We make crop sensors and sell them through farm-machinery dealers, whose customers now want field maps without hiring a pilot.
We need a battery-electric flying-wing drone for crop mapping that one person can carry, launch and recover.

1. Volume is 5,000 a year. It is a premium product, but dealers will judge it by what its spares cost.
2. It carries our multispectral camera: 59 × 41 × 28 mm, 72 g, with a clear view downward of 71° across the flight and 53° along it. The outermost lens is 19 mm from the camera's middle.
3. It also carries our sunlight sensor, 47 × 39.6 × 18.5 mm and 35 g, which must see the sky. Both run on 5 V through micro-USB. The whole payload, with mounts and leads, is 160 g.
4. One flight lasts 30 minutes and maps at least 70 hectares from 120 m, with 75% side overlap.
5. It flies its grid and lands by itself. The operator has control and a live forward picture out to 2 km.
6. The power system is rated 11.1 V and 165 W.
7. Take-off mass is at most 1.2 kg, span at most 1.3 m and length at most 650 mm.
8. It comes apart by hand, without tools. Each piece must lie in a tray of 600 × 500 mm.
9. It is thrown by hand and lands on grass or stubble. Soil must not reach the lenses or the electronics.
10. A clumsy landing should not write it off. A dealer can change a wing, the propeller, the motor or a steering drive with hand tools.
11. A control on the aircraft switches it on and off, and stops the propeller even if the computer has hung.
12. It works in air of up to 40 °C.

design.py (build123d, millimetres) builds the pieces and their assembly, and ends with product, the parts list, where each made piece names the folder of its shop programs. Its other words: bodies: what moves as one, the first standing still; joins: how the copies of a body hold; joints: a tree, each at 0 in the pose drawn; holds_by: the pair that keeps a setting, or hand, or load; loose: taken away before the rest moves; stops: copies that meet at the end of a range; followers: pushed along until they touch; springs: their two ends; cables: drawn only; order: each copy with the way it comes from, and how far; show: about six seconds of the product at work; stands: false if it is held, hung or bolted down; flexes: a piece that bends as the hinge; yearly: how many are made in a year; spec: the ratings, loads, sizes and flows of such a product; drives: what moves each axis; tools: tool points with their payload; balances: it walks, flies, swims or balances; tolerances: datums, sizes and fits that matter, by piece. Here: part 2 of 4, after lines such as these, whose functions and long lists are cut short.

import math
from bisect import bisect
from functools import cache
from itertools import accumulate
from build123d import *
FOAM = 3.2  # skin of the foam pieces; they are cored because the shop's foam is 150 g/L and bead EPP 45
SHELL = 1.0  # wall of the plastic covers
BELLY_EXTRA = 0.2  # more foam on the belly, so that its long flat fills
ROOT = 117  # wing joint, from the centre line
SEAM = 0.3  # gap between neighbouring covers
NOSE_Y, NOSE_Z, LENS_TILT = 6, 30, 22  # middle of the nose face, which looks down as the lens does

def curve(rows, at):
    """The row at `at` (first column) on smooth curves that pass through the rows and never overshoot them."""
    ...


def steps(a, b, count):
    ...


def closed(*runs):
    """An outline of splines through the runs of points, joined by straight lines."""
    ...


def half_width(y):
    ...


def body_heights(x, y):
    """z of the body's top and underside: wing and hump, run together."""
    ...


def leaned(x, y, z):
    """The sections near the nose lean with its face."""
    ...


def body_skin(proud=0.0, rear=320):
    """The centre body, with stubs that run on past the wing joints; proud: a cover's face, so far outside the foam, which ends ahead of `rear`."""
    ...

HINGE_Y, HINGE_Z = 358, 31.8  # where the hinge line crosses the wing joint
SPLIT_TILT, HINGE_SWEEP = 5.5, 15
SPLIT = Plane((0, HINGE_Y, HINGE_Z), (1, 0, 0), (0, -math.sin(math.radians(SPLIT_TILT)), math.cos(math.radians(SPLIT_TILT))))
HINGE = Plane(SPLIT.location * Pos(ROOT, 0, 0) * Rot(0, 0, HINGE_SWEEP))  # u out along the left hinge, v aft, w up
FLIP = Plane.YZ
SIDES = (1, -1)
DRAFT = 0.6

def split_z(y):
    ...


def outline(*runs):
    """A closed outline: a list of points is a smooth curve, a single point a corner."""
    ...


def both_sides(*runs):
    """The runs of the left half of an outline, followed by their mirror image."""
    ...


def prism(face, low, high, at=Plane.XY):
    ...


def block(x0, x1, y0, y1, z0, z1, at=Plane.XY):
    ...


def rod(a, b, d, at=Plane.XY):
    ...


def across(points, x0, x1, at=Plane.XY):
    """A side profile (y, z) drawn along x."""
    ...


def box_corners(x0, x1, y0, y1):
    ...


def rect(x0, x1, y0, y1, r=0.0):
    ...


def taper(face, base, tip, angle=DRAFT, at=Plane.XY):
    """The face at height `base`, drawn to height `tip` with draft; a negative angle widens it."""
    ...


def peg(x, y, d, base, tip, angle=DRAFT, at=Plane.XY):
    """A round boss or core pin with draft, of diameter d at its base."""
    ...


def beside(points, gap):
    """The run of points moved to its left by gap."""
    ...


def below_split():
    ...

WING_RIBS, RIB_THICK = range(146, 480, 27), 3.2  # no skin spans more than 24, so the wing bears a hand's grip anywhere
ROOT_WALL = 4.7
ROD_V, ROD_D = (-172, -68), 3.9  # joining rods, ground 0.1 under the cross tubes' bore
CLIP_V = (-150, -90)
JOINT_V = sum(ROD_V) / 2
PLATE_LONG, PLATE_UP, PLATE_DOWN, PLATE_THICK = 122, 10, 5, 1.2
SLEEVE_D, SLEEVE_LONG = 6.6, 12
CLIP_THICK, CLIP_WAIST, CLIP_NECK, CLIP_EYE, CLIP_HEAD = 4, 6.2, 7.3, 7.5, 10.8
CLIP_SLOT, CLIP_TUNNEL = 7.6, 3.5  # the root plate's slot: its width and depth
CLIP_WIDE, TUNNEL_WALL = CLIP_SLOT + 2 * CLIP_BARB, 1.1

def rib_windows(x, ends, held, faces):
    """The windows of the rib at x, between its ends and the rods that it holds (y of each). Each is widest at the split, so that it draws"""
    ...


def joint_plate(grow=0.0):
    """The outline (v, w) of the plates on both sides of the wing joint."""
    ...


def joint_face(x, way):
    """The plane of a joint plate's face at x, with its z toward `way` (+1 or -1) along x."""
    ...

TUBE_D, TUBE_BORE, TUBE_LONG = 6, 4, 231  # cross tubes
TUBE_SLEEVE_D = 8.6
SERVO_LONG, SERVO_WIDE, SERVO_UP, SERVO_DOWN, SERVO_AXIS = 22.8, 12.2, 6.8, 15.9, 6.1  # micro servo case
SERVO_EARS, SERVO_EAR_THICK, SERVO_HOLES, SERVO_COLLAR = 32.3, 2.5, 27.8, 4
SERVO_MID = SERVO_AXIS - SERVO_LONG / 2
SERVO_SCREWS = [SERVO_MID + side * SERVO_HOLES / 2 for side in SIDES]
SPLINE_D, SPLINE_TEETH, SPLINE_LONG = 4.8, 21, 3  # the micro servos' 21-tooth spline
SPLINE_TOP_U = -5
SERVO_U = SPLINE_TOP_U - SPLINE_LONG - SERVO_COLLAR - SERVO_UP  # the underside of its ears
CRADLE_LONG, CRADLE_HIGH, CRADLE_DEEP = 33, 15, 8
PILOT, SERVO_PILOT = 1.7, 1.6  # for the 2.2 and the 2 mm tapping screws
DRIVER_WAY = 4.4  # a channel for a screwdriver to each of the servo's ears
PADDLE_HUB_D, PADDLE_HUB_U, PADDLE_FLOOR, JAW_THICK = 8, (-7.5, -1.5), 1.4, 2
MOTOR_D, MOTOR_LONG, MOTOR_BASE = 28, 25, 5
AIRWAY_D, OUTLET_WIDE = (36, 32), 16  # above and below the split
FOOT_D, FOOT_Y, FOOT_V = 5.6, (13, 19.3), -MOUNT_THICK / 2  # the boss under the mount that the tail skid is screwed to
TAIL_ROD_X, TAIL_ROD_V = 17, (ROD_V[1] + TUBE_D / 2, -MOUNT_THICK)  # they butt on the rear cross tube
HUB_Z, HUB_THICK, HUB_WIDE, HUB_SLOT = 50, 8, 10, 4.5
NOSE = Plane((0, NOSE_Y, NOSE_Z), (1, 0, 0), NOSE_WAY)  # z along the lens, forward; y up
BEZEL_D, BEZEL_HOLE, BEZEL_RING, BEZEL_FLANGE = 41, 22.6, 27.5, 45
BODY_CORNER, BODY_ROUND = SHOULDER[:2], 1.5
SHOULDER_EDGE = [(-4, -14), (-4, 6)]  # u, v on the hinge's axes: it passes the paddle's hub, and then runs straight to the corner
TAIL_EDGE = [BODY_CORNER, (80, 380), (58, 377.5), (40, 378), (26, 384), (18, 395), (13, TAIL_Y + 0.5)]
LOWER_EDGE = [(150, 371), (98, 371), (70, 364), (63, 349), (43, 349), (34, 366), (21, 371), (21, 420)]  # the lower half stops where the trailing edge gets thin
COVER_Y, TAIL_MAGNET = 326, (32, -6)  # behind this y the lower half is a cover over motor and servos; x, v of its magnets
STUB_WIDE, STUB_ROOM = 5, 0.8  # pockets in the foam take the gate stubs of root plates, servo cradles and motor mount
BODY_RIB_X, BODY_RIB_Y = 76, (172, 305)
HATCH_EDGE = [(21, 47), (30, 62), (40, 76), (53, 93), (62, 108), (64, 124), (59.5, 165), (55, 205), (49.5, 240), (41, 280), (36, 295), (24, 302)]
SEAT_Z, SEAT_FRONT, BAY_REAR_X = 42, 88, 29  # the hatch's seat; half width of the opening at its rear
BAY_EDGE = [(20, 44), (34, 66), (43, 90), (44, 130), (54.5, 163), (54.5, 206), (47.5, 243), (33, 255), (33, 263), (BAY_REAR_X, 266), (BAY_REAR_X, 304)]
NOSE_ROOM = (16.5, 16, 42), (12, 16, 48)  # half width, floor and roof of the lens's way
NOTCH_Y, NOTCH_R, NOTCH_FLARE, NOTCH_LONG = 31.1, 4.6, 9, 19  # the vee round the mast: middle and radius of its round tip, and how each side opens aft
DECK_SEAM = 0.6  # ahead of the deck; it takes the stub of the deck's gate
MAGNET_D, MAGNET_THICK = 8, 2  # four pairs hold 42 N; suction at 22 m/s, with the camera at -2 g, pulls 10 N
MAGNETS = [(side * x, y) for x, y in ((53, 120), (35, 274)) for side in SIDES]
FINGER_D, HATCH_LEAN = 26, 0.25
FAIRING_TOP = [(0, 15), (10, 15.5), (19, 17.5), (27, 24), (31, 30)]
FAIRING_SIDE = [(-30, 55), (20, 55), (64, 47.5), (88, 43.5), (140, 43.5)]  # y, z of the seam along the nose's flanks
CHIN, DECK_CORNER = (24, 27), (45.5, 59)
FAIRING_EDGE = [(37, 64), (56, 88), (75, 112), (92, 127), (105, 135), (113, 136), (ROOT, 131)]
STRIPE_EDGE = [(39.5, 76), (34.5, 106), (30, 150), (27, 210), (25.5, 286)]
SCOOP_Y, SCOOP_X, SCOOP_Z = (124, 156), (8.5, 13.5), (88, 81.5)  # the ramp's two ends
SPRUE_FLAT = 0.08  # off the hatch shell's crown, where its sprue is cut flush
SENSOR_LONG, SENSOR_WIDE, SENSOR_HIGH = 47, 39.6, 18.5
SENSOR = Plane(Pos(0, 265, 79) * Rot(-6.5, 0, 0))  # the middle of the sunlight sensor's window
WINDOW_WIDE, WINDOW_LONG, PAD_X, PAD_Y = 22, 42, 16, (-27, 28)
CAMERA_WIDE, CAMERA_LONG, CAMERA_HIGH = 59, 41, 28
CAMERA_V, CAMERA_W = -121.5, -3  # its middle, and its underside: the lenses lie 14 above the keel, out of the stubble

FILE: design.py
CAMERA_Y = SPLIT.from_local_coords((0, CAMERA_V, CAMERA_W)).Y
BELLY_WINDOW = (CAMERA_WIDE / 2 + 2, CAMERA_Y - CAMERA_LONG / 2 - 2, CAMERA_Y + CAMERA_LONG / 2 + 6)  # half width, front, rear
RAMP_LONG = 4.5  # the skid turns up into the window's rear, so that it rides over soil
RANGER_Y, RANGER_D, DOWN_CAMERA_Y, DOWN_CAMERA_D = 93, 16, 123, 7
# Each belly window has a well of its own up to its sensor, so that no soil gets into the bay
WELLS = [(RANGER_Y, 21, 19), (DOWN_CAMERA_Y, 16, 9)]  # y, and the bore at the foot and at the top
WELL_FOOT, WELL_TOP = 4.5, 19.6  # the skid turns up into each well at 45 degrees, as far as its foot
GASKET_THICK, GASKET_EDGE, GASKET_CORNER = 6, [(16.5, 79), (8.5, 132.5)], 9  # the wells squeeze it by 27%
GASKET_HOLES = [(0, RANGER_Y, RANGER_D - 1), (0, DOWN_CAMERA_Y, DOWN_CAMERA_D - 0.5)]  # they are stretched over both barrels
WELL_LIP, WELL_GRIP, WELL_FLARE = -2.5, 0.25, -13.5  # the camera's well closes on the basket: w of its lip, its squeeze, and w of where it is as wide as the window
SKID_EDGE, SKID_THICK = [(13, 70), (20, 84), (19, 120), (16, 155), (23, 188), (38, 212), (38, 255), (31, 273), (17, 286), (11, 302), (10, COVER_Y)], 1.2
# The tail skid is a keel under the motor, on the split's axes: v, half width, w of its sole, and how far the sole rises to each side
KEEL = [(-33, 10, -21, 1.2), (-12, 11.5, -22.4, 2.8), (10, 12.6, -23, 3.8), (28, 12.6, -24, 4.5), (37, 12.6, -23.2, 4.5)]
KEEL_WALL, KEEL_BOSS_D, KEEL_SEAT = 1.3, 7.2, -FOOT_Y[1] - 1.3
# One antenna lies along the flight and one across it, so that each fills the other's null: x, y, turn
ANTENNAS, ANTENNA_Z, ANTENNA_SIZE = [(92, 152, 0), (-78, 128, 90)], 13.5, (10, 36, 0.8)
POSTS, POST_D = [(0, 64), (25, 148), (-25, 148)], 6  # the autopilot's feet
PEDESTALS = [(*POSTS[0], 16), (32, 125, 12), (-32, 125, 12)]  # x, y and diameter of the foam that the tray's front is bonded on
TRAY_THICK, TRAY_W = 1.2, TUBE_D / 2  # the tray lies on the cross tubes
TRAY_KINK = SPLIT.from_local_coords((0, -189, TRAY_W))
FLOOR_W = TRAY_W + TRAY_THICK
# The battery lies crosswise over the front tube. This puts the balance point 254 behind the nose, about 10 ahead of the neutral point
BATTERY_LONG, BATTERY_WIDE, BATTERY_HIGH, BATTERY_V = 105, 35, 27, -186.5
BATTERY_PLAY, BATTERY_SWELL = 1, 3.5  # room for a large or swollen pack: on each side, and above
STRAP_WIDE, STRAP_THICK = 12, 1


@cache
def body_room():
    """The room inside the foam"""
    wires = []
    for y in (22, 32, 43, 55, 67, 79, 91, 103, 115, 128, *map(round, steps(141, 344, 15))):
        wide = min(half_width(y) - 5.5 - 11 * min(max(y - 45, 0) / 60, 1), ROOT + 3)
        roof, floor = [], []
        for x in (wide * (t + math.sin(t * math.pi / 2)) / 2 for t in steps(-1, 1, 28)):
            here, side, aft = body_heights(x, y), body_heights(abs(x) + 0.2, y), body_heights(x, y + 0.2)
            top, under = (FOAM * math.hypot(0.2, b - a, c - a) / 0.2 for a, b, c in zip(here, side, aft))
            roof.append(leaned(x, y, here[0] - top))
            floor.append(leaned(x, y, here[1] + under + BELLY_EXTRA))
        wires.append(closed(roof[::-1], floor))
    return Solid.make_loft(wires)


def body_plan():
    front, hub = (HINGE.from_local_coords((*at, 0)) for at in SHOULDER_EDGE)
    plan = outline(*both_sides((ROOT, -20), (ROOT, front.Y), (hub.X, hub.Y), TAIL_EDGE))
    return plan.fillet_2d(BODY_ROUND, [v for v in plan.vertices() if math.dist((abs(v.X), v.Y), BODY_CORNER) < 0.01])


def lower_room():
    """All that belongs to the lower half."""
    return below_split() & prism(outline(*both_sides((150, -30), *LOWER_EDGE)), -10, 60)


def hatch_plan(gap, z=None):
    """The hatch's outline on the skin, or at height z, moved outward by gap. Its cheeks lean where the skin is steep."""
    edge = beside([(x + (HATCH_LEAN * (z - body_heights(x, y)[0]) if z and y < 130 else 0), y) for x, y in HATCH_EDGE], -gap)
    return outline(*both_sides([(edge[0][0], HATCH_EDGE[0][1] - gap), *edge[1:]]))


def hatch_way(gap):
    return Solid.make_loft([hatch_plan(gap, z).outer_wire().moved(Pos(0, 0, z)) for z in (SEAT_Z, 95)], ruled=True)


@cache
def body_envelope():
    with BuildPart() as body:
        add(body_skin())
        add(prism(body_plan(), -10, 100), mode=Mode.INTERSECT)
        add(block(-40, 40, -40, 40, -SHELL - 0.3, 10, NOSE), mode=Mode.SUBTRACT)
    return body.part


def mirrored(solids):
    return [*solids, *(s.mirror(FLIP) for s in solids)]


@cache
def body_pockets():
    """What is cored out of the body's halves: the room between walls, rib and hatch seat, and the seats of frame, servos and motor"""
    cradle = (SERVO_MID - CRADLE_LONG / 2, SERVO_MID + CRADLE_LONG / 2, -CRADLE_HIGH / 2, CRADLE_HIGH / 2)
    (wide, long, _), tunnel = ANTENNA_SIZE, [size / 2 + TUNNEL_WALL + 0.4 for size in (CLIP_SLOT, CLIP_THICK)]
    with BuildPart() as pockets:
        add(body_room())
        add(prism(hatch_plan(FOAM + SEAM), SEAT_Z - FOAM, 100) & block(-90, 90, SEAT_FRONT, 330, 0, 100) - block(-BAY_REAR_X, BAY_REAR_X, 0, 400, 0, 100), mode=Mode.SUBTRACT)
        add([rod((x, y, SEAT_Z - MAGNET_THICK - FOAM), (x, y, SEAT_Z), MAGNET_D + 2 * FOAM) for x, y in MAGNETS], mode=Mode.SUBTRACT)
        held = [SPLIT.from_local_coords((0, v, 0)).Y for v in ROD_V]
        rib = block(BODY_RIB_X, BODY_RIB_X + RIB_THICK, *BODY_RIB_Y, 0, 100).cut(*rib_windows(BODY_RIB_X + RIB_THICK / 2, BODY_RIB_Y, held, body_heights))
        add(mirrored([block(ROOT - ROOT_WALL, 160, 0, 400, 0, 100), rib]), mode=Mode.SUBTRACT)
        add([Pos(x, y, 0) * Rot(0, 0, turn) * block(-wide / 2, wide / 2, -long / 2, long / 2, 0, ANTENNA_Z) for x, y, turn in ANTENNAS], mode=Mode.SUBTRACT)
        add([rod((x, y, 0), (x, y, TRAY_KINK.Z), d) for x, y, d in PEDESTALS], mode=Mode.SUBTRACT)
        add(mirrored([rod((*TAIL_MAGNET, -MAGNET_THICK), (*TAIL_MAGNET, MAGNET_THICK), MAGNET_D + 0.1, SPLIT),
                      *(block(SERVO_U, 10, v - DRIVER_WAY / 2, v + DRIVER_WAY / 2, -DRIVER_WAY / 2, DRIVER_WAY / 2, HINGE) for v in SERVO_SCREWS)]))
        add([rod((-ROOT + 2, v, 0), (ROOT - 2, v, 0), TUBE_D + 0.1, SPLIT) for v in ROD_V])
        add(mirrored([prism(joint_plate(0.05), -1, PLATE_THICK, joint_face(ROOT, -1)),
                      *(rod((ROOT, v, 0), (ROOT - SLEEVE_LONG - 0.5, v, 0), TUBE_SLEEVE_D + 0.1, SPLIT) for v in ROD_V),
                      *(block(ROOT - SLEEVE_LONG, ROOT, v - tunnel[0], v + tunnel[0], -tunnel[1], tunnel[1], SPLIT) for v in CLIP_V)]))
        add(mirrored([block(SERVO_U - CRADLE_DEEP, SERVO_U + SERVO_EAR_THICK + 2.2, *cradle, HINGE),
                      block(SERVO_U - SERVO_DOWN - 0.5, SPLINE_TOP_U - SPLINE_LONG + 0.3, SERVO_AXIS - SERVO_LONG - 0.4, SERVO_AXIS + 0.4, -6.5, 6.5, HINGE),
                      block(SERVO_U - SERVO_DOWN - 14, SERVO_U - SERVO_DOWN, -22, -9, -2.5, 2.5, HINGE), rod((-10, 0, 0), (2, 0, 0), PADDLE_HUB_D + 1.2, HINGE)]))
        over, under = (rod((0, -20, 0), (0, MOTOR_LONG + 2, 0), d, SPLIT) for d in AIRWAY_D)
        add([over & block(-30, 30, -30, 30, 0, 30, SPLIT), under, rod((0, 0, 0), (0, HUB_Z, 0), OUTLET_WIDE + 2, SPLIT),
             block(-TAIL_ROD_X - 3.6, TAIL_ROD_X + 3.6, -20, 0.1, -3.5, 3.5, SPLIT), block(-25, 0, -22, 7, -1, 11, SPLIT)])
        add([block(-x, x, -12, 40, floor, roof) for x, floor, roof in NOSE_ROOM])
        stub = STUB_WIDE / 2
        add([*mirrored([block(ROOT - PLATE_THICK - STUB_ROOM, ROOT + 1, JOINT_V - stub, JOINT_V + stub, -PLATE_DOWN - STUB_ROOM, 0, SPLIT),
                        block(SERVO_U - stub, SERVO_U + stub, 0, cradle[1] + STUB_ROOM, -stub, stub, HINGE)]),
             block(-stub, stub, FOOT_V - stub, FOOT_V + stub, 0, AIRWAY_D[0] / 2 + STUB_ROOM, SPLIT)])
    return pockets.part


def mast_notch(grow=0.0):
    """A vee with a round tip, open toward the hatch; it leads the mast in as the autopilot slides forward."""
    r, flare = NOTCH_R + grow, math.radians(NOTCH_FLARE)
    tip = (r * math.cos(flare), NOTCH_Y - r * math.sin(flare))
    mouth = (tip[0] + (NOTCH_Y + NOTCH_LONG - tip[1]) * math.tan(flare), NOTCH_Y + NOTCH_LONG)
    corners = both_sides(tip, mouth)
    with BuildSketch() as vee:
        with BuildLine():
            Polyline(*corners)
            ThreePointArc(corners[-1], (0, NOTCH_Y - r), tip)
        make_face()
    return prism(vee.face(), 50, 100)


@cache
def top_openings():
    with BuildPart() as openings:
        add([hatch_way(SEAM), prism(outline(*both_sides(*BAY_EDGE)), SEAT_Z - 8, SEAT_Z + 1), mast_notch(SEAM)])
        add(rod((0, HATCH_EDGE[-1][1], 60), (0, HATCH_EDGE[-1][1], 100), FINGER_D))
        add([rod((x, y, SEAT_Z - MAGNET_THICK), (x, y, SEAT_Z), MAGNET_D + 0.1) for x, y in MAGNETS])
    return openings.part


def funnels(wall=0.0):
    """The mouths of the two round wells: the skid's face, or one so far behind it"""
    return [peg(0, y, foot + 2 * (WELL_FOOT + 1 + wall * math.sqrt(2)), -1, WELL_FOOT, 45) for y, foot, _ in WELLS]


def well_rim(x, v, r, w):
    """An outline round the crop camera, parallel to the split."""
    return SPLIT * rect(-WELL_X - x, WELL_X + x, CAMERA_V - WELL_V - v, CAMERA_V + WELL_V + v, r).moved(Pos(0, 0, w))


def window_rim(grow, w):
    """The foam's opening over the skid's window; it is set back behind the ramp."""
    wide, front, rear = BELLY_WINDOW
    v0, v1 = (SPLIT.to_local_coords(Vector(0, y, split_z(y) + w)).Y for y in (front - grow, rear + 2 * SHELL + grow))
    return SPLIT * rect(-wide - grow, wide + grow, v0, v1, 5 + grow).moved(Pos(0, 0, w))


def lofted(*faces):
    return Solid.make_loft([face.outer_wire() for face in faces], ruled=True)


def well_walls():
    """The outside of the three wells. The camera's is bonded under the tray, and leads the belly's load into the frame"""
    cones = [Solid.make_cone(foot / 2 + FOAM + 1, top / 2 + FOAM, WELL_TOP, Plane((0, y, 0))) for y, foot, top in WELLS]
    return [*cones, lofted(window_rim(FOAM + 1.5, -20), well_rim(FOAM + 0.5, FOAM + 1, 8, TRAY_W))]


def belly_openings():
    """The wells of ranger, ground camera and crop camera, from the belly up to where they are narrowest"""
    bores = [Solid.make_cone(foot / 2, top / 2, WELL_TOP - WELL_FOOT, Plane((0, y, WELL_FOOT))) for y, foot, top in WELLS]
    window = window_rim(0, WELL_FLARE)
    return [*(a + b for a, b in zip(funnels(SKID_THICK), bores)), Solid.extrude(window, (0, 0, -12)) + lofted(window, well_rim(-WELL_GRIP, -WELL_GRIP, 4, WELL_LIP))]


def make_upper_body():
    """The hump's hollow flanks run out into the wing, and behind them lie the two flat shoulders over the servos."""
    with BuildPart() as body:
        add(body_envelope())
        add(lower_room(), mode=Mode.SUBTRACT)
        add(body_pockets(), mode=Mode.SUBTRACT)
        add(top_openings(), mode=Mode.SUBTRACT)
    return body.part


def belly_room():
    return lower_room() & block(-160, 160, -40, COVER_Y, -10, 60)


def tail_cover_room():
    edge = outline(*both_sides((150, COVER_Y), *LOWER_EDGE)).outer_wire()
    return below_split() & prism(Face(edge.offset_2d(-SEAM, kind=Kind.INTERSECTION)), -10, 60)


def lower_envelope():
    return body_envelope() & (belly_room() + well_walls())


def lower_pockets():
    lead_in = lofted(well_rim(-WELL_GRIP, -WELL_GRIP, 4, WELL_LIP), well_rim(0.4, 0.9, 4.5, TRAY_W))
    return body_pockets() - well_walls() + lead_in


def make_lower_body():
    with BuildPart() as body:
        add(lower_envelope())
        add(lower_pockets(), mode=Mode.SUBTRACT)
        add(belly_openings(), mode=Mode.SUBTRACT)
    return body.part


def keel_form(inset, past=0.0):
    """The tail skid's outside, or a face so far inside it that runs past both ends; its walls rise into the foam."""
    wires = []
    for v in steps(KEEL[0][0] - past, KEEL[-1][0] + past, 14):
        half, sole, rise = curve(KEEL, v)
        x, w = half - inset, sole + inset
        corners = [(x, v, w + rise), (x + 0.8, v, -4), (-x - 0.8, v, -4), (-x, v, w + rise)]
        wires.append(Wire([Edge.make_three_point_arc(corners[-1], (0, v, w), corners[0]), *(Edge.make_line(a, b) for a, b in zip(corners, corners[1:]))]))
    return Solid.make_loft(wires)


def skid_recess(grow=0.0):
    return peg(0, FOOT_V, 4.6 + 2 * grow, KEEL_SEAT + grow, KEEL_SEAT - 4, -2)


def make_tail_skid():
    """Takes a nose-up landing under the motor, and turns the cooling air's outlet aft. Its screw holds the tail cover on; built on the split's axes"""
    with BuildPart() as skid:
        add(keel_form(0))
        add(keel_form(KEEL_WALL, 0.5), mode=Mode.SUBTRACT)
        add(SPLIT.to_local_coords(body_skin()), mode=Mode.SUBTRACT)
        add(peg(0, FOOT_V, KEEL_BOSS_D, KEEL_SEAT - 1, -FOOT_Y[1]))
        add([skid_recess(), rod((0, FOOT_V, KEEL_SEAT), (0, FOOT_V, -FOOT_Y[1]), BOARD_HOLE)], mode=Mode.SUBTRACT)
    return skid.part


def tail_envelope():
    """A pad of foam fills the tail skid."""
    return (body_envelope() + SPLIT * (keel_form(KEEL_WALL, 0.5) & block(-20, 20, KEEL[0][0], KEEL[-1][0], -30, 0))) & tail_cover_room()


def tail_pockets():
    """With the air's outlet, and the way of the motor mount's foot."""
    foot = SPLIT.from_local_coords((0, FOOT_V, -FOOT_Y[1]))
    return body_pockets() + block(-OUTLET_WIDE / 2, OUTLET_WIDE / 2, MOTOR_LONG - 8, HUB_Z, -30, 0, SPLIT) + peg(0, foot.Y, KEEL_BOSS_D + 0.6, 0, HINGE_Z - 5, -1)


def make_tail_cover():
    """One screw and two pairs of magnets hold it; with it off, motor and servos are unscrewed and come out downward"""
    with BuildPart() as tail:
        add(tail_envelope())
        add(tail_pockets(), mode=Mode.SUBTRACT)
    return tail.part


def cover(zone):
    """A plastic cover that lies on the foam, as far as the zone reaches."""
    return (body_skin(SHELL) & zone) - body_skin()


def nose_seam(gap):
    """The fairing's edge across the top of the nose, and the room under its edge along the flanks; both moved out by gap."""
    top = beside([(-x, y) for x, y in FAIRING_TOP[:0:-1]] + FAIRING_TOP, gap)
    return top, across([*beside(FAIRING_SIDE, gap), (FAIRING_SIDE[-1][0], -10), (FAIRING_SIDE[0][0], -10)], -150, 150)


def fairing_zone():
    top, flanks = nose_seam(0)
    cone = prism(outline(top, (top[-1][0], -30), (top[0][0], -30)), NOSE_Z, 100)
    return cone + (prism(outline(*both_sides(CHIN, FAIRING_EDGE, (ROOT, -30))), -10, 100) & flanks)


def make_nose_fairing():
    """The nose cone, with two arms that guard the body's leading edges."""
    with BuildPart() as fairing:
        add(cover(fairing_zone()))
        add(rod((0, 0, -0.5), (0, 0, 3), BEZEL_D, NOSE), mode=Mode.SUBTRACT)
    return fairing.part


def make_bezel():
    """Built on the lens's axes."""
    with BuildPart() as bezel:
        add([rod((0, 0, -SHELL), (0, 0, 0), BEZEL_FLANGE), peg(0, 0, BEZEL_D - 0.4, 0, SHELL + 0.2, 20)])
        add([rod((0, 0, -2), (0, 0, 2), BEZEL_HOLE), peg(0, 0, BEZEL_HOLE + 1.6, SHELL + 0.2, SHELL - 0.6, 45)], mode=Mode.SUBTRACT)
        for d in (BEZEL_RING, BEZEL_D - 4):
            add(rod((0, 0, SHELL - 0.4), (0, 0, 2), d + 1) - rod((0, 0, 0), (0, 0, 2), d - 1), mode=Mode.SUBTRACT)
    return bezel.part


def deck_zone():
    top, flanks = nose_seam(DECK_SEAM)[0], nose_seam(SEAM)[1]
    side = DECK_CORNER, [(x, y - SEAM) for x, y in (STRIPE_EDGE[0], HATCH_EDGE[1], HATCH_EDGE[0])]
    return prism(outline(top, *both_sides(*side)), 35, 100) - mast_notch() - flanks


def make_nose_deck():
    """Closes the top of the nose; the mast stands in its vee."""
    with BuildPart() as deck:
        add(cover(deck_zone()))
    return deck.part


def scoop(grow):
    """The sunken ramp that leads air to the crop camera."""
    ends = [Wire.make_polygon([(-x - grow, y, z - grow), (x + grow, y, z - grow), (x + grow + 2, y, 95), (-x - grow - 2, y, 95)])
            for x, y, z in zip(SCOOP_X, (SCOOP_Y[0], SCOOP_Y[1] - grow / 2), SCOOP_Z)]
    return Solid.make_loft(ends, ruled=True)


def sensor_pad(inset):
    """The raised flat round the sunlight sensor's window."""
    rim = lambda x, front, rear, z: Wire.make_polygon([(a, b, z) for a, b in both_sides((x, front), (x, rear - 5), (x - 5, rear))])
    return SENSOR * Solid.make_loft([rim(PAD_X + 14.4 - inset * 1.8, PAD_Y[0] - 21 + inset * 2.5, PAD_Y[1] + 13 - inset * 1.8, -17),
                                     rim(PAD_X - inset / 2, PAD_Y[0] + inset / 2, PAD_Y[1] - inset / 2, -inset)], ruled=True)


@cache
def hatch_form(inset):
    """The hatch shell's outside, or a face so far under it."""
    return body_skin(SHELL - inset) + sensor_pad(inset) - scoop(inset)


def stripe_zone():
    front = [(x, y + SEAM) for x, y in (HATCH_EDGE[0], HATCH_EDGE[1], STRIPE_EDGE[0])]
    return prism(outline(*both_sides(front, [front[-1], *STRIPE_EDGE[1:]], (25, 294), (15, HATCH_EDGE[-1][1] - 0.5))), 50, 100)


def sensor_window():
    return prism(rect(-WINDOW_WIDE / 2, WINDOW_WIDE / 2, -WINDOW_LONG / 2, WINDOW_LONG / 2, 1), -2, 1, SENSOR)


def make_hatch_shell():
    with BuildPart() as shell:
        add(hatch_form(0))
        add(stripe_zone(), mode=Mode.INTERSECT)
        add(hatch_form(SHELL), mode=Mode.SUBTRACT)
        add(sensor_window(), mode=Mode.SUBTRACT)
        split(bisect_by=Plane.XY.offset(shell.part.bounding_box().max.Z - SPRUE_FLAT), keep=Keep.BOTTOM)
    return shell.part


HOLDER_X, HOLDER_Y = SENSOR_WIDE / 2 + 1.3, SENSOR_LONG / 2 + 1.3
HOLDER_TOP = -8  # its rim, under the window
HOOK_WIDE, HOOK_BARB, HOOK_ROOT, HOOK_SLIT = 10, 0.6, -10.5, 1.2  # two hooks let the sensor come out downward
HOLD_X, HOLD_LONG, HOLD_V = 24.5, 12, CAMERA_V - 4  # two posts under the hatch keep the crop camera down
HATCH_WINDOWS = [(20, 64, 117), (18, 171, 222)]  # half width, front and rear of where the shell needs no foam under it


def hold_downs():
    a, b = (SPLIT.from_local_coords((0, HOLD_V + way * HOLD_LONG / 2, CAMERA_W + CAMERA_HIGH)) for way in SIDES)
    return mirrored([across([(a.Y, a.Z), (b.Y, b.Z), (b.Y - 2, 90), (a.Y + 2, 90)], HOLD_X - RIB_THICK, HOLD_X)])


@cache
def hatch_pockets():
    """The room under the hatch, between its skirts, magnet bosses, front tabs and the cheeks that take the sensor"""
    with BuildPart() as pockets:
        add(body_room())
        add(prism(hatch_plan(-FOAM - 0.7, SEAT_Z), 0, 100) + block(-70, 70, 30, SEAT_FRONT + 4, 0, 100) + block(-BAY_REAR_X, BAY_REAR_X, 250, 310, 0, 100), mode=Mode.INTERSECT)
        add([rod((x, y, 0), (x, y, 100), MAGNET_D + 2 * FOAM) for x, y in MAGNETS], mode=Mode.SUBTRACT)
        add(mirrored([block(8, 15, 51, 58, CASE_TOP, 100), *(block(HOLDER_X - 1, HOLDER_X + FOAM + 0.3, y, y + 10, 59, 100) for y in (245, 272))]), mode=Mode.SUBTRACT)
        add([rod((x, y, 0), (x, y, SEAT_Z + MAGNET_THICK), MAGNET_D + 0.1) for x, y in MAGNETS])
        add(block(-70, 70, BATTERY_V - 2 * BATTERY_PLAY, BATTERY_V + BATTERY_WIDE + 3, 0, FLOOR_W + BATTERY_HIGH + BATTERY_SWELL, SPLIT))
        add(hold_downs(), mode=Mode.SUBTRACT)
    return pockets.part


def hatch_openings():
    middle = SENSOR.origin.Y - 1
    return [prism(rect(-HOLDER_X, HOLDER_X, middle - HOLDER_Y - 2, middle + HOLDER_Y + 1.5), 56, 100), *(prism(rect(-x, x, front, rear, 8), 60, 100) for x, front, rear in HATCH_WINDOWS),
            prism(outline(*both_sides((SCOOP_X[0] + 3, SCOOP_Y[0] - 2), (SCOOP_X[1] + 3, SCOOP_Y[1]), (SCOOP_X[1] + 1, SCOOP_Y[1] + 10))), 74, 100)]


def hatch_envelope():
    return body_skin() & (hatch_way(0) + hold_downs())


def make_hatch():
    with BuildPart() as hatch:
        add(hatch_envelope())
        add(hatch_pockets(), mode=Mode.SUBTRACT)
        add(hatch_openings(), mode=Mode.SUBTRACT)
    return hatch.part


def holder_room(floor):
    return taper(rect(1.05 - HOLDER_X, HOLDER_X - 1.05, 1.05 - HOLDER_Y, HOLDER_Y - 1.05, 3), HOLDER_TOP, floor)


def make_sensor_holder():
    """A frame, bonded between the hatch's cheeks, whose hooks hold the sunlight sensor up in its window"""
    seat, tip, barb = -SENSOR_HIGH, -SENSOR_HIGH - 1.7, SENSOR_WIDE / 2 - HOOK_BARB
    with BuildPart() as holder:
        add(taper(rect(-HOLDER_X, HOLDER_X, -HOLDER_Y, HOLDER_Y, 4), HOLDER_TOP, tip))
        add(holder_room(tip), mode=Mode.SUBTRACT)
        add([block(-30, 30, *sorted((side * HOOK_WIDE / 2, side * 30)), tip, seat + 3) for side in SIDES], mode=Mode.SUBTRACT)
        add([taper(rect(-30, 30, y - HOOK_SLIT / 2 - 0.1, y + HOOK_SLIT / 2 + 0.1), tip, HOOK_ROOT) for y in (side * (HOOK_WIDE + HOOK_SLIT) / 2 for side in SIDES)], mode=Mode.SUBTRACT)
        add(mirrored([prism(outline((barb + 1, seat), (barb, seat), (barb, seat - 0.4), (barb + 1, tip)), 0.3 - HOOK_WIDE / 2, HOOK_WIDE / 2 - 0.3, Plane.XZ)]))
        add(taper(rect(-7, 7, -HOLDER_Y - 2, -HOLDER_Y + 3), HOLDER_TOP, tip, 3), mode=Mode.SUBTRACT)  # for the plug
    return holder.part


def skid_zone():
    return prism(outline(*both_sides(SKID_EDGE)), -5, 20)


def skid_ramp(profile, rear=BELLY_WINDOW[2], half=BELLY_WINDOW[0] - 6):
    """A side profile, measured from y = rear and from the belly, drawn across the keel."""
    return Solid.make_loft([Wire.make_polygon([(x, rear + y, body_heights(x, rear + y)[1] + z) for y, z in profile]) for x in steps(-half, half, 8)])


def make_skid():
    """Takes the belly landing, and runs on to the tail skid"""
    wide, front, rear = BELLY_WINDOW
    with BuildPart() as skid:
        add(body_skin(SKID_THICK, COVER_Y + 10) & skid_zone())
        add(body_skin() - funnels(SKID_THICK), mode=Mode.SUBTRACT)
        add([*funnels(), prism(rect(-wide, wide, front, rear, 5), -5, 15)], mode=Mode.SUBTRACT)
        add(skid_ramp([(0.2, -0.8), (1.4, -0.6), (0.7 - RAMP_LONG, RAMP_LONG + 0.1), (-RAMP_LONG, RAMP_LONG - 0.7)]))
        add(skid_ramp([(-12, -0.7), (-0.3, -0.7), (-0.4, -2)], COVER_Y, SKID_EDGE[-1][0] - 1))  # leads the soil onto the tail skid
    return skid.part


# ---------------------------------------------------------------- inner frame and payload
TRAY_EDGE = [(9, 55), (14, 62), (27, 108), (38, 122), (38, 163), (55, 167.5), (55, 210.5), (35.5, 215), (35.5, 265), (21, 275), (21, 330)]
TRAY_RIB, SADDLE_WIDE = 1.3, 6
BATTERY_STOP_X = (31, 47)
TAIL_SADDLE_Y, TAIL_EYE_Y, TAIL_EYE_WALL = (297, 315), (319, 327), 1.4  # each tail rod is bonded into a long saddle and passes through an eye
WELL_X, WELL_V = CAMERA_WIDE / 2 + 1.5, CAMERA_LONG / 2 + 1.5  # the camera mount's outside
CASE_EARS, EAR_THICK, EAR_BOSS_HOLLOW = [(side * 34, 128) for side in SIDES], 1.6, 23  # two screws hold the autopilot
USB_W, USB_H, USB_DEEP = 6.9, 1.85, 5.5  # micro-USB B

def tray_z(y):
    """z of the tray's underside."""
    return TRAY_KINK.Z + max(y - TRAY_KINK.Y, 0) * math.tan(math.radians(SPLIT_TILT))


def upright(x0, x1, y0, y1, high):
    """A drafted rib that stands on the tray, or hangs under it."""
    lean, start = abs(high) * math.tan(math.radians(DRAFT)), TRAY_THICK / 2
    rim = lambda k, up: Wire.make_polygon([(x, y, tray_z(y) + start + up) for x, y in box_corners(x0 + k, x1 - k, y0 + k, y1 - k)])
    return Solid.make_loft([rim(0, 0), rim(lean, high)], ruled=True)


def floor_y(v):
    return SPLIT.from_local_coords((0, v, FLOOR_W)).Y


def eye_pin():
    """The window over a tail rod's eye, through which the mould forms its inside."""
    half, (front, rear) = ROD_D / 2 + 0.025, TAIL_EYE_Y
    rim = lambda k, w: Wire.make_polygon([(x, y, split_z(y) + w) for x, y in box_corners(TAIL_ROD_X - half - k, TAIL_ROD_X + half + k, front - 0.8 - k, rear + 0.8 + k)])
    return Solid.make_loft([rim(0, 0), rim(0.07, FLOOR_W + 1)], ruled=True)


def make_tray():
    """Ties autopilot, battery, camera and motor to the cross tubes"""
    ys, well = (TRAY_EDGE[0][1], TRAY_KINK.Y, TRAY_EDGE[-1][1]), floor_y(CAMERA_V)
    front, rear, end = floor_y(BATTERY_V) - 0.8 - BATTERY_PLAY, floor_y(BATTERY_V + BATTERY_WIDE) + BATTERY_PLAY, BATTERY_LONG / 2 + BATTERY_PLAY
    behind, seat = well + WELL_V + 3, CASE_RIM - EAR_THICK
    with BuildPart() as tray:
        add(across([(y, tray_z(y)) for y in ys] + [(y, tray_z(y) + TRAY_THICK) for y in ys[::-1]], -60, 60))
        add(prism(outline(*both_sides(*TRAY_EDGE)), 0, 60), mode=Mode.INTERSECT)
        add([prism(face, 0, 60) for face in (outline(*both_sides((8, 76), (19, 112), (21, 138), (14, 149))), rect(-18, 18, 153, 164, 5), rect(-25, 25, 177, 201, 5),
                                             rect(-WELL_X - 0.2, WELL_X + 0.2, well - WELL_V - 0.2, well + WELL_V + 0.2, 3), rect(-13, 13, 268, 283, 5), rect(-11, 11, 303, 340, 5),
                                             *(rect(-STRAP_WIDE / 2 - 1, STRAP_WIDE / 2 + 1, y, y + 3, 1) for y in (floor_y(BATTERY_V) - 2.5, floor_y(BATTERY_V + BATTERY_WIDE) - 0.5)),
                                             *(rect(side * 42.5 - 6.5, side * 42.5 + 6.5, 176, 202, 5) for side in SIDES))], mode=Mode.SUBTRACT)
        add(rod((0, RANGER_Y, 0), (0, RANGER_Y, 60), WELLS[0][2] + 2 * FOAM + 1.6), mode=Mode.SUBTRACT)
        add(mirrored([upright(*BATTERY_STOP_X, front - TRAY_RIB, front, 8), upright(*BATTERY_STOP_X, rear, rear + TRAY_RIB, 8), upright(end, end + TRAY_RIB, front + 7, rear - 7, 8),
                      upright(34, 34 + TRAY_RIB, rear + 0.5, behind + 1, 5), upright(19.5, 19.5 + TRAY_RIB, behind + 0.5, ys[-1] - 1, 7), upright(19.8, 35, behind, behind + TRAY_RIB, 4.5)]))
        for v, x in zip(ROD_V, (30, 10)):
            y = SPLIT.from_local_coords((0, v, 0)).Y
            add(mirrored([upright(x - SADDLE_WIDE / 2, x + SADDLE_WIDE / 2, y - 4.6, y + 4.2, -3.6) - rod((-40, v, 0), (40, v, 0), TUBE_D + 0.05, SPLIT)]))
        outer = ROD_D / 2 + TAIL_EYE_WALL
        add(mirrored([upright(TAIL_ROD_X - outer, TAIL_ROD_X + outer, *y, -deep) for y, deep in ((TAIL_SADDLE_Y, 3.6), (TAIL_EYE_Y, 3.6 + outer))]))
        add(mirrored([rod((TAIL_ROD_X, TAIL_ROD_V[0], 0), (TAIL_ROD_X, 0, 0), ROD_D + 0.05, SPLIT), eye_pin()]), mode=Mode.SUBTRACT)
        add([peg(x, y, 5.8, TRAY_KINK.Z + TRAY_THICK / 2, seat) for x, y in CASE_EARS])
        add([hole for x, y in CASE_EARS for hole in (peg(x, y, PILOT + 0.06, seat, seat - 6), peg(x, y, 3.2, TRAY_KINK.Z, EAR_BOSS_HOLLOW))], mode=Mode.SUBTRACT)
    return tray.part


def make_camera_mount():
    """A basket that hangs in the tray by its two flanges and lifts out; built on the split's axes"""
    with BuildPart() as mount:
        add(taper(rect(-WELL_X, WELL_X, -WELL_V, WELL_V, 4), FLOOR_W + 1.2, CAMERA_W - 1))
        add(prism(rect(-24, 24, -WELL_V - 2.4, WELL_V + 2.4, 1), FLOOR_W, FLOOR_W + 1.2))
        add(taper(rect(1.1 - WELL_X, WELL_X - 1.1, 1.1 - WELL_V, WELL_V - 1.1, 3), FLOOR_W + 1.2, CAMERA_W, 0.8), mode=Mode.SUBTRACT)
        add(prism(rect(-26.5, 26.5, -17.5, 17.5, 3), CAMERA_W - 2, CAMERA_W), mode=Mode.SUBTRACT)
    return mount.part


def usb_hole(at):
    return block(-USB_W / 2, USB_W / 2, -USB_H / 2, USB_H / 2, 0, USB_DEEP + 0.2, at)


CAMERA_PORTS = [Plane((side * CAMERA_WIDE / 2, 0, 16), (0, 1, 0), (-side, 0, 0)) for side in SIDES]  # z points into a socket
SENSOR_PORT = Plane((0, -SENSOR_LONG / 2, -12), (1, 0, 0), (0, 1, 0))
BAND_LENSES = [(x, y) for x in (4, 19) for y in (-7.5, 7.5)]


def make_crop_camera():
    with BuildPart() as camera:
        add(prism(rect(-CAMERA_WIDE / 2, CAMERA_WIDE / 2, -CAMERA_LONG / 2, CAMERA_LONG / 2, 4), 0, CAMERA_HIGH))
        fillet(camera.edges().group_by(Axis.Z)[-1], 1.5)
        for (x, y), d in (*((at, 10) for at in BAND_LENSES), ((-15, 0), 16)):
            add(rod((x, y, 0), (x, y, 1.5), d) - peg(x, y, d - 3, 1.5, 0.5, 50), mode=Mode.SUBTRACT)
        add([usb_hole(port) for port in CAMERA_PORTS], mode=Mode.SUBTRACT)
    return camera.part


def make_sunlight_sensor():
    rim = lambda x, y, z: rect(-x, x, -y, y, 3).outer_wire().moved(Pos(0, 0, z))
    with BuildPart() as sensor:
        add(prism(rect(-SENSOR_WIDE / 2, SENSOR_WIDE / 2, -SENSOR_LONG / 2, SENSOR_LONG / 2, 3), -SENSOR_HIGH, HOLDER_TOP))
        add(Solid.make_loft([rim(SENSOR_WIDE / 2, SENSOR_LONG / 2, HOLDER_TOP), rim(PAD_X - 2, SENSOR_LONG / 2 - 0.5, -SHELL)], ruled=True))
        add(prism(rect(0.2 - WINDOW_WIDE / 2, WINDOW_WIDE / 2 - 0.2, 0.2 - WINDOW_LONG / 2, WINDOW_LONG / 2 - 0.2, 1), -SHELL, 0))
        add([block(-WINDOW_WIDE, WINDOW_WIDE, -0.3, 0.3, -0.4, 1), usb_hole(SENSOR_PORT)], mode=Mode.SUBTRACT)
    return sensor.part


def make_battery():
    with BuildPart() as pack:
        add(block(-BATTERY_LONG / 2, BATTERY_LONG / 2, 0, BATTERY_WIDE, 0, BATTERY_HIGH))
        fillet(pack.edges(), 3.5)
    return pack.part


def make_battery_strap():
    """Closed round the pack, the tray and the front cross tube; built on the split's axes."""
    r, front, rear, top = TUBE_D / 2, BATTERY_V, BATTERY_V + BATTERY_WIDE, FLOOR_W + BATTERY_HIGH
    corners = Wire.make_polygon([(ROD_V[0], 0), (rear - r, FLOOR_W), (rear - r, top - r), (front + r, top - r), (front + r, FLOOR_W)])
    with BuildPart() as strap:
        with BuildSketch(Plane.YZ):
            add(Face(corners.offset_2d(r + STRAP_THICK)))
            add(Face(corners.offset_2d(r)), mode=Mode.SUBTRACT)
        extrude(amount=STRAP_WIDE / 2, both=True)
    return strap.part


def make_antenna():
    with BuildPart() as antenna:
        Box(*ANTENNA_SIZE, align=(Align.CENTER, Align.CENTER, Align.MIN))
    return antenna.part


def make_magnet():
    with BuildPart() as magnet:
        add(rod((0, 0, 0), (0, 0, MAGNET_THICK), MAGNET_D))
        chamfer(magnet.edges().filter_by(GeomType.CIRCLE), 0.15)
    return magnet.part


# ---------------------------------------------------------------- autopilot
CASE_WALL, CASE_FLOOR, CASE_RIM, CASE_TOP, CASE_REAR = 1.1, 24, 32, 53.5, 153
CASE_EDGE = [(15, 15), (15, 47), (21, 53), (22, 57), (30, 66), (30, CASE_REAR)]
STEP_Y, STEP_Z = 146.7, 42  # the lid steps down at the rear, under the plugs
RECESS_X, RECESS_Y, RECESS_Z = 22, (70, 83), 44.3  # for the antenna sockets
BOW_S, BOW_X, BOW_TOP = -25, 13.2, 47.5  # the case's sloping front: along the lens, half width, height
BOARD_THICK, MAIN_Z, UPPER_Z = 1, CASE_RIM - 1, 42
FAN_Y, FAN_SIZE, FAN_THICK, FAN_HOLES, FAN_BORE, FAN_HUB = 139, 20, 6, 16, 18.6, 10  # it draws air in by the lid's windows, over both boards, and out through the floor
FAN_PEGS = [(a * FAN_HOLES / 2, FAN_Y + b * FAN_HOLES / 2) for a in SIDES for b in SIDES]
MAIN_REAR = CASE_REAR - 1.5
MAIN_EDGE = [(13, 39.5), (13, 47.8), (19.5, 54), (20.5, 57.8), (28.4, 66.7), (28.4, MAIN_REAR), (9, MAIN_REAR), (9, FAN_Y - 4), (4, FAN_Y - 9)]
UPPER_EDGE = [(19, 58), (28, 68), (28, STEP_Y - 1.4)]
CASE_SCREWS = [(side * 24, y) for y in (92, 121) for side in SIDES]
SCREW_SEAT, CASE_SCREW_LONG, BOARD_HOLE = 29.5, 19, 2.4
SPACER_HOLE, DOWEL_HOLE, DOWELS = 3.2, 2.2, [(10, 45), (-24, 145)]  # the spacers are pressed into the main board, and two pegs of the case locate it
MAIN_HOLES = [*((*at, SPACER_HOLE) for at in CASE_SCREWS), *((*at, DOWEL_HOLE) for at in DOWELS)]
LID_GUIDE_Y, LID_GUIDE_X = (70, 146), 25.5  # tabs on the case's rim centre the lid
LID_WINDOWS = [[(-15, 133), (15, 133), (0, 96)], [(6, 88), (19, 88), (19, 124)], [(-6, 88), (-19, 124), (-19, 88)], [(-11, 62), (11, 62), (17, 70), (17, 81), (-17, 81), (-17, 70)]]
XT_WIDE, XT_HIGH, XT_DEEP, XT_POLES, XT_PINS = 15.5, 8.2, 15, 7.2, 16.35  # its pins lie so far behind its mouth
XT_X, XT_MOUTH = 3.4, 147.35
PORT_Y, UPPER_TOP = STEP_Y - 1.4, UPPER_Z + BOARD_THICK
# The battery socket is clamped: a tongue of the power board lies on a prop of the case, and the lid bears on the socket's top
TONGUE_HALF, PROP_HALF, PROP_Y = 6, 4, FAN_Y + FAN_SIZE / 2 + 0.4
POWER_TONGUE = [(TONGUE_HALF + 1.5, PORT_Y), (TONGUE_HALF, PORT_Y + 1.5), (TONGUE_HALF, MAIN_REAR)]
POWER_EDGE = [*UPPER_EDGE, *((XT_X + x, y) for x, y in both_sides(*POWER_TONGUE)), *((-x, y) for x, y in UPPER_EDGE[::-1])]
# Standard upright 3 x 3 pin headers at 2.54, each for three servo plugs, which the lid's windows key.
SERVO_PORT_X, SERVO_PORT_Y, SERVO_PITCH, SERVO_PIN, SERVO_PIN_LONG, SERVO_PLUG_LONG = 23.5, 133.7, 2.54, 0.64, 6, 14
# MR30PW-M: its body; its pins, 3.5 apart, lie 13.2 behind its mouth, and its two anchor legs, 13 apart, 3.2
MOTOR_PORT_X, MOTOR_MOUTH, MOTOR_PORT, MOTOR_POLES, MOTOR_PINS, MOTOR_ANCHORS = -13.1, 145.2, (11.5, 5.3, 9), 3.5, 13.2, (13, 3.2)
PAYLOAD_PORT_X, REAR_PORT_X, USB_SHELL = 18.5, 18, (7.6, 2.6)
ANTENNA_PORT = (25, 76.5)  # U.FL
STACK_AT, STACK_SIZE = (-23.5, 106.5), (3.4, 13.2)  # 2 x 10 pins at 1.27
PATCH_AT, PATCH = (0, 71), 18
MODULE_AT, MODULE = (0, 111.5), (30, 3)  # the processor module under its shield can
PRESSURE_AT, LAMP_PORT, FAN_PORT = (21, 80), (13, 55), (14, 139)
FLAT_CABLE_AT, FLAT_CABLE_CORE, CABLE_WINDOW = (0, 54), 4.75, (8.5, 40.5, 57)  # its socket hangs under the main board, and is latched through a window in the floor
CABLE_COVER, CABLE_SLOT = (2.5, 0.2), (5.5, 41.6, 43.6)  # the film over that window: its rim and thickness; half width, front and rear of the cable's slot in it
GAUZE_EDGE, GAUZE_THICK = [(12, 60), (20.5, 69), (20.5, 126), (17, 135)], 0.2  # it covers the lid's windows, and stays clear of the servo plugs
LENS_CABLE_Y = -11  # where the flat cable is soldered to the camera board's front
LENS_BOARD_X, LENS_BOARD_Y, LENS_SCREW_X, LENS_PILOT_DEEP, LENS_EAR = 13, (-13, 9), 10.5, 5, 1.1
LENS_D, LENS_BARREL_D, LENS_NECK_S, LENS_END_S = 21, 12, -9, -20  # an M12 barrel
MAST_Y, MAST_LONG, MAST_WIDE = 38, 15, 7  # the mast's plug
MAST_JOINT, MAST_FOOT, MAST_PLAY = 57, 43, 0.13
# The mast is a fin that gets thinner and shorter toward its top, where the pitot tube lies along it and juts forward as a lip.
PITOT_Z, PITOT_D, PITOT_Y, PITOT_ROUND = 87.6, 5.6, (27.6, 45.4), (1.6, 2.5)  # its axis and diameter; its mouth and tail, and their rounding
FIN = [(MAST_JOINT, 27.3, 45.8, 8), (70, 27.5, 45.7, 7.8), (79, 28.7, 45.5, 6.8), (PITOT_Z, 31.2, 45.2, 5.2)]  # z, leading edge, trailing edge, thickness
MAST_FLANGE = 1.2  # round the fin's foot; it sheds rain past the lid's collar
COLLAR_Z, MAST_DECK, MAST_PLUG, BASE_WALL = (49, MAST_JOINT - 0.6), 50.5, 5.3, 1  # the mast could sink twice as far as the switch needs
NUB_Y, NUB_Z, NUB_D, NUB_HIGH, TONGUE_WIDE = 37.5, 52.8, 2, 0.45, 3  # two sprung nubs hold the mast in its base
SPIGOT_Z, SPIGOT_BORE, HOSE_D = (47, 55.5), 1.2, 3  # the air passes through the base: the hose goes on below, and the mast's duct above
LED_Y, PIN_Y, DUCT_Y, DUCT_D = 34.2, 39, 42.8, 2.8
LAMP_BORE = 3.1  # for a 3 mm lamp
INLET_D, INLET_RISE, MAST_WALL = 1.4, 0.3, 1.2
INLET = (0, PITOT_Y[0] - 0.5, PITOT_Z), (0, DUCT_Y, PITOT_Z + INLET_RISE)  # it rises to the duct, so that rain runs out
DUCT = (0, DUCT_Y, MAST_JOINT - MAST_PLUG), (0, DUCT_Y, PITOT_Z + INLET_RISE + 0.2)
ROCKER_Y, SWITCH_Y, SWITCH_HIGH, SWITCH_STROKE = 34.5, 44, 4.3, 0.25
SWITCH_WIDE, SWITCH_BODY, SWITCH_BUTTON, SWITCH_SPAN, SWITCH_PADS = 6, 3.5, 3.5, 9, (8, 4.5)
SWITCH_GAP = 0.45  # over the button at rest; the mouldings' scatter adds up to 0.33 there
ROCKER_THICK, ROCKER_X, TRUNNION_D = 2, 3.8, 2
ROCKER_GUIDE = 4  # its slots rise so far over the pivot, and keep it while the spring is free and the lid is off
SPRING_Y, SPRING_D, SPRING_WIRE = 37.8, 3, 0.3  # keeps rocker and mast free of play
ROCKER_Z = CASE_RIM + SWITCH_HIGH + SWITCH_GAP + ROCKER_THICK / 2
SPRING_LONG = ROCKER_Z - ROCKER_THICK / 2 - CASE_FLOOR - CASE_WALL
ROCKER_LONG, PIN_TIP = SWITCH_Y - ROCKER_Y + 0.3, 0.5
ROCKER_TURN = math.degrees((SWITCH_GAP + SWITCH_STROKE) / ROCKER_LONG)
MAST_TRAVEL = round(math.radians(ROCKER_TURN) * (PIN_Y - PIN_TIP / 2 - ROCKER_Y), 2)  # 4 N on the mast clicks the switch, and 50 N put 22 N on it


def case_plan(inset):
    wire = outline(*both_sides(*CASE_EDGE)).outer_wire()
    return Face(wire.offset_2d(-inset, kind=Kind.INTERSECTION) if inset else wire)


def ahead_of(s):
    return block(-60, 60, -60, 60, s, 60, NOSE)


def case_form(inset):
    return taper(case_plan(inset), CASE_RIM, CASE_FLOOR + inset, 1) - ahead_of(BOW_S - inset)


def case_moulding():
    """The autopilot's tub, with the sloping front that carries the camera."""
    with BuildPart() as case:
        add(case_form(0))
        add((taper(rect(-BOW_X, BOW_X, 15, 45), CASE_RIM, BOW_TOP) & ahead_of(BOW_S - CASE_WALL)) - ahead_of(BOW_S))
        add(case_form(CASE_WALL), mode=Mode.SUBTRACT)
        inside = CASE_FLOOR + CASE_WALL
        add([peg(x, y, 7.2, inside, MAIN_Z) for x, y in CASE_SCREWS])
        add(mirrored([taper(rect(x0, x1, y - 0.6, y + 0.6), inside, MAIN_Z) for x0, x1, (_, y) in zip((6.5, 12), (12.5, 26.5), DOWELS)]))  # beside the switch, and under the sockets
        add([peg(x, y, DOWEL_HOLE, inside, CASE_RIM + 0.3) + peg(x, y, DOWEL_HOLE - 0.15, CASE_RIM + 0.3, CASE_RIM + 0.8, 35) for x, y in DOWELS])
        seat, half = MAIN_Z - FAN_THICK, FAN_SIZE / 2 + 0.2  # the main board keeps the fan on its pegs
        add(prism(rect(-half, half, FAN_Y - half, FAN_Y + half, 2), seat, inside), mode=Mode.SUBTRACT)
        add([peg(x, y, 1.5, seat, seat + 3, 2) for x, y in FAN_PEGS])
        add(taper(rect(XT_X - PROP_HALF, XT_X + PROP_HALF, PROP_Y, PROP_Y + 1.4), inside, UPPER_Z))
        for x in (XT_X - PROP_HALF + 1, XT_X + PROP_HALF - 1):
            add([taper(rect(x - 0.7, x + 0.7, PROP_Y + 0.7, rear), inside, top) for rear, top in ((CASE_REAR - 0.6, CASE_RIM), (MAIN_REAR + 0.2, UPPER_Z))])
        guide = [(-0.8, -EAR_THICK), (1.4, -EAR_THICK), (1.4, 2), (0.3, 2), (0.1, 1.4), (0.1, 0), (-0.8, 0)]
        add(mirrored([prism(outline(*((CASE_EDGE[-1][0] + x, CASE_RIM + z) for x, z in guide)), -y - 3, -y + 3, Plane.XZ) for y in LID_GUIDE_Y]))
        add(mirrored([across([(CASE_REAR + y, CASE_RIM + z) for y, z in guide], LID_GUIDE_X - 2, LID_GUIDE_X + 2)]))
        for side in SIDES:
            x = side * LENS_SCREW_X
            add((taper(rect(x - 2.2, x + 2.2, 20, 35), inside, 43) - ahead_of(BOW_S - 0.5)) & block(-20, 20, -30, 2.4, -60, 0, NOSE))
            x = side * (ROCKER_X + 1.2)
            add(taper(rect(x - 1, x + 1, ROCKER_Y - 2.8, ROCKER_Y + 2.8), inside, ROCKER_Z + ROCKER_GUIDE) - ahead_of(BOW_S - 0.5))
        add([rod((-7, ROCKER_Y, ROCKER_Z), (7, ROCKER_Y, ROCKER_Z), TRUNNION_D + 0.2), taper(rect(-7, 7, ROCKER_Y - 1.1, ROCKER_Y + 1.1), ROCKER_Z, ROCKER_Z + ROCKER_GUIDE, -3)], mode=Mode.SUBTRACT)
        add([peg(0, SPRING_Y, SPRING_D - 0.75, inside, inside + 6), *(peg(x, y, POST_D, CASE_FLOOR, TRAY_KINK.Z + TRAY_THICK) for x, y in POSTS)])
        add([peg(x, y, POST_D - 2.6, TRAY_KINK.Z + TRAY_THICK, CASE_FLOOR) for x, y in POSTS], mode=Mode.SUBTRACT)
        x, y = CASE_EARS[0]
        add(mirrored([prism(rect(CASE_EDGE[-1][0] - CASE_WALL + 0.2, x + 3.5, y - 4, y + 4, 0.8), CASE_RIM - EAR_THICK, CASE_RIM) - rod((x, y, 0), (x, y, CASE_TOP), BOARD_HOLE)]))
        add([cut for x, y in CASE_SCREWS for cut in (peg(x, y, 4.9, CASE_FLOOR, SCREW_SEAT), rod((x, y, CASE_FLOOR), (x, y, MAIN_Z), BOARD_HOLE))], mode=Mode.SUBTRACT)
        add([rod((0, y, CASE_FLOOR), (0, y, inside), d) for y, d in ((RANGER_Y, RANGER_D + 0.6), (DOWN_CAMERA_Y, 9))], mode=Mode.SUBTRACT)
        wide, front, rear = CABLE_WINDOW
        add(prism(rect(-wide + 2.2, wide - 2.2, front, rear) + rect(-wide, wide, DOWELS[0][1] + 2, rear), CASE_FLOOR, inside), mode=Mode.SUBTRACT)
        grille = rod((0, FAN_Y, CASE_FLOOR), (0, FAN_Y, inside), FAN_BORE) - rod((0, FAN_Y, 0), (0, FAN_Y, inside), FAN_HUB - 2)
        add(grille - block(-1, 1, 0, 200, 0, inside), mode=Mode.SUBTRACT)
    return case.part


def make_case():
    with BuildPart() as case:
        add(case_moulding())
        add([rod((side * LENS_SCREW_X, 0, BOW_S + 1), (side * LENS_SCREW_X, 0, BOW_S - LENS_PILOT_DEEP), PILOT, NOSE) for side in SIDES], mode=Mode.SUBTRACT)
    return case.part


def lid_form(inset):
    """The lid's outside, or a face so far inside it."""
    step = taper(rect(-40, 40, STEP_Y - inset, 170), STEP_Z - inset, 60, -DRAFT)
    recess = taper(rect(RECESS_X - inset, 40, RECESS_Y[0] - inset, RECESS_Y[1] + inset, 2), RECESS_Z - inset, 60, -DRAFT)
    slope = across([(10, 46.8 - inset), (50, CASE_TOP - inset), (50, 70), (10, 70)], -40, 40)
    return taper(case_plan(inset), CASE_RIM, CASE_TOP - inset).cut(step, *mirrored([recess]), slope)


def stadium(grow):
    wide, long = MAST_WIDE / 2 + grow, MAST_LONG / 2 + grow
    return rect(-wide, wide, MAST_Y - long, MAST_Y + long, wide - 0.4)


def lid_ports(y0, y1):
    """The openings in the lid's upper rear wall, for the motor's and the payload's plug."""
    wide, high, _ = MOTOR_PORT
    return [block(MOTOR_PORT_X - wide / 2 - 0.2, MOTOR_PORT_X + wide / 2 + 0.2, y0, y1, UPPER_TOP, UPPER_TOP + high + 0.1),
            block(PAYLOAD_PORT_X - 4, PAYLOAD_PORT_X + 4, y0, y1, PAYLOAD_PORT_Z - 1.5, PAYLOAD_PORT_Z + 1.5)]


def battery_notch():
    """The lid comes down over the battery socket and the board's tongue, and bears on the socket."""
    half = XT_WIDE / 2 + 0.3
    return taper(rect(XT_X - half, XT_X + half, STEP_Y - 2, CASE_REAR - CASE_WALL - 0.1), STEP_Z - 2, UPPER_TOP + XT_HIGH)


def servo_key(x, grow=0.0):
    """A servo plug's section; its chamfered corner keys it."""
    a, b = SERVO_PITCH / 2 - 0.04 + grow, 1.5 * SERVO_PITCH + 0.1 + grow
    return outline((x - a, -b), (x + a, -b), (x + a, b - 1.1), (x + a - 1.1, b), (x - a, b))


PAYLOAD_PORT_Z = UPPER_TOP + 3.6


def make_lid():
    """The windows between its ribs let in the cooling air and the satellite signal."""
    with BuildPart() as lid:
        add(lid_form(0))
        add(lid_form(CASE_WALL), mode=Mode.SUBTRACT)
        add(ahead_of(BOW_S), mode=Mode.SUBTRACT)
        add([peg(x, y, 5, CASE_TOP - 0.5, UPPER_TOP) for x, y in CASE_SCREWS])
        add([peg(x, y, PILOT + 0.08, UPPER_TOP, SCREW_SEAT + CASE_SCREW_LONG + 1.5) for x, y in CASE_SCREWS], mode=Mode.SUBTRACT)
        add(taper(stadium(BASE_WALL + 0.2 + CASE_WALL), *COLLAR_Z))
        add(mirrored([taper(rect(ROCKER_X + 0.9, ROCKER_X + 2.3, ROCKER_Y - 0.95, ROCKER_Y + 0.95), COLLAR_Z[0] + 1.5, ROCKER_Z + 1.1)]))  # they enter the rocker's slots and close its bearings
        add(taper(stadium(BASE_WALL + MAST_PLAY), COLLAR_Z[1], COLLAR_Z[0] - 0.1), mode=Mode.SUBTRACT)
        add([prism(outline(*corners), CASE_TOP - 2, CASE_TOP) for corners in LID_WINDOWS], mode=Mode.SUBTRACT)
        add([rod((side * ANTENNA_PORT[0], ANTENNA_PORT[1], UPPER_TOP), (side * ANTENNA_PORT[0], ANTENNA_PORT[1], RECESS_Z), 4.4) for side in SIDES], mode=Mode.SUBTRACT)
        add(lid_ports(STEP_Y - 1.3, STEP_Y + 0.1), mode=Mode.SUBTRACT)
        gusset = [(STEP_Y - 0.5, STEP_Z - 0.5), (CASE_REAR - 0.5, STEP_Z - 0.5), (CASE_REAR - 0.5, STEP_Z + 0.5), (STEP_Y - 0.5, UPPER_TOP + XT_HIGH + 1)]
        for x in (XT_X + side * (XT_WIDE / 2 + 0.9) for side in SIDES):  # they tie the socket's clamp to the rear wall
            add(across(gusset, x - 1, x + 1) & taper(rect(x - 0.65, x + 0.65, 0, 160), STEP_Z - 1, CASE_TOP))
        add(battery_notch(), mode=Mode.SUBTRACT)
        add([prism(servo_key(side * SERVO_PORT_X + k * SERVO_PITCH, 0.15).moved(Pos(0, SERVO_PORT_Y)), CASE_TOP - 2, CASE_TOP) for side in SIDES for k in (-1, 0, 1)], mode=Mode.SUBTRACT)
        add([block(x - 4, x + 4, CASE_REAR - 2, CASE_REAR + 1, CASE_RIM, CASE_RIM + 2.9) for x in (-REAR_PORT_X, REAR_PORT_X)], mode=Mode.SUBTRACT)
    return lid.part


def mast_base_moulding():
    """Slides in the lid's collar. Its pin works the rocker, and its two lugs stop under the collar."""
    pin_end = ROCKER_Z + ROCKER_THICK / 2
    with BuildPart() as base:
        add(taper(stadium(BASE_WALL), MAST_JOINT, MAST_FOOT, 0.5))
        add([taper(stadium(0.1), MAST_JOINT, MAST_DECK + 1, 0.5), taper(stadium(-0.1), MAST_FOOT, MAST_DECK, 0.5)], mode=Mode.SUBTRACT)
        add([peg(0, PIN_Y, 2.4, MAST_DECK, pin_end + 0.8), peg(0, PIN_Y, PIN_TIP + 1.6, pin_end + 0.8, pin_end, 45)])
        add([peg(0, DUCT_Y, 2.3, MAST_DECK, SPIGOT_Z[0]), peg(0, DUCT_Y, DUCT_D, MAST_DECK + 1, SPIGOT_Z[1])])
        add(mirrored([block(MAST_WIDE / 2 + BASE_WALL / 2, MAST_WIDE / 2 + BASE_WALL + 0.7, PIN_Y - 1.5, PIN_Y + 2, COLLAR_Z[0] - 1.5, COLLAR_Z[0])]))
        add(rod((0, LED_Y, MAST_DECK - 1), (0, LED_Y, MAST_JOINT), LAMP_BORE), mode=Mode.SUBTRACT)
        add(taper(rect(-1.8, 1.8, DUCT_Y + 2, DUCT_Y + 6), MAST_FOOT, COLLAR_Z[0] - 0.5, 2), mode=Mode.SUBTRACT)  # for the hose
    return base.part


# Drilled afterwards: the two windows for the mast's nubs, and the spigots' bore. Start, end, diameter.
BASE_HOLES = [((MAST_WIDE, NUB_Y, NUB_Z), (-MAST_WIDE, NUB_Y, NUB_Z), NUB_D), ((0, DUCT_Y, SPIGOT_Z[1]), (0, DUCT_Y, SPIGOT_Z[0] - 1), SPIGOT_BORE)]
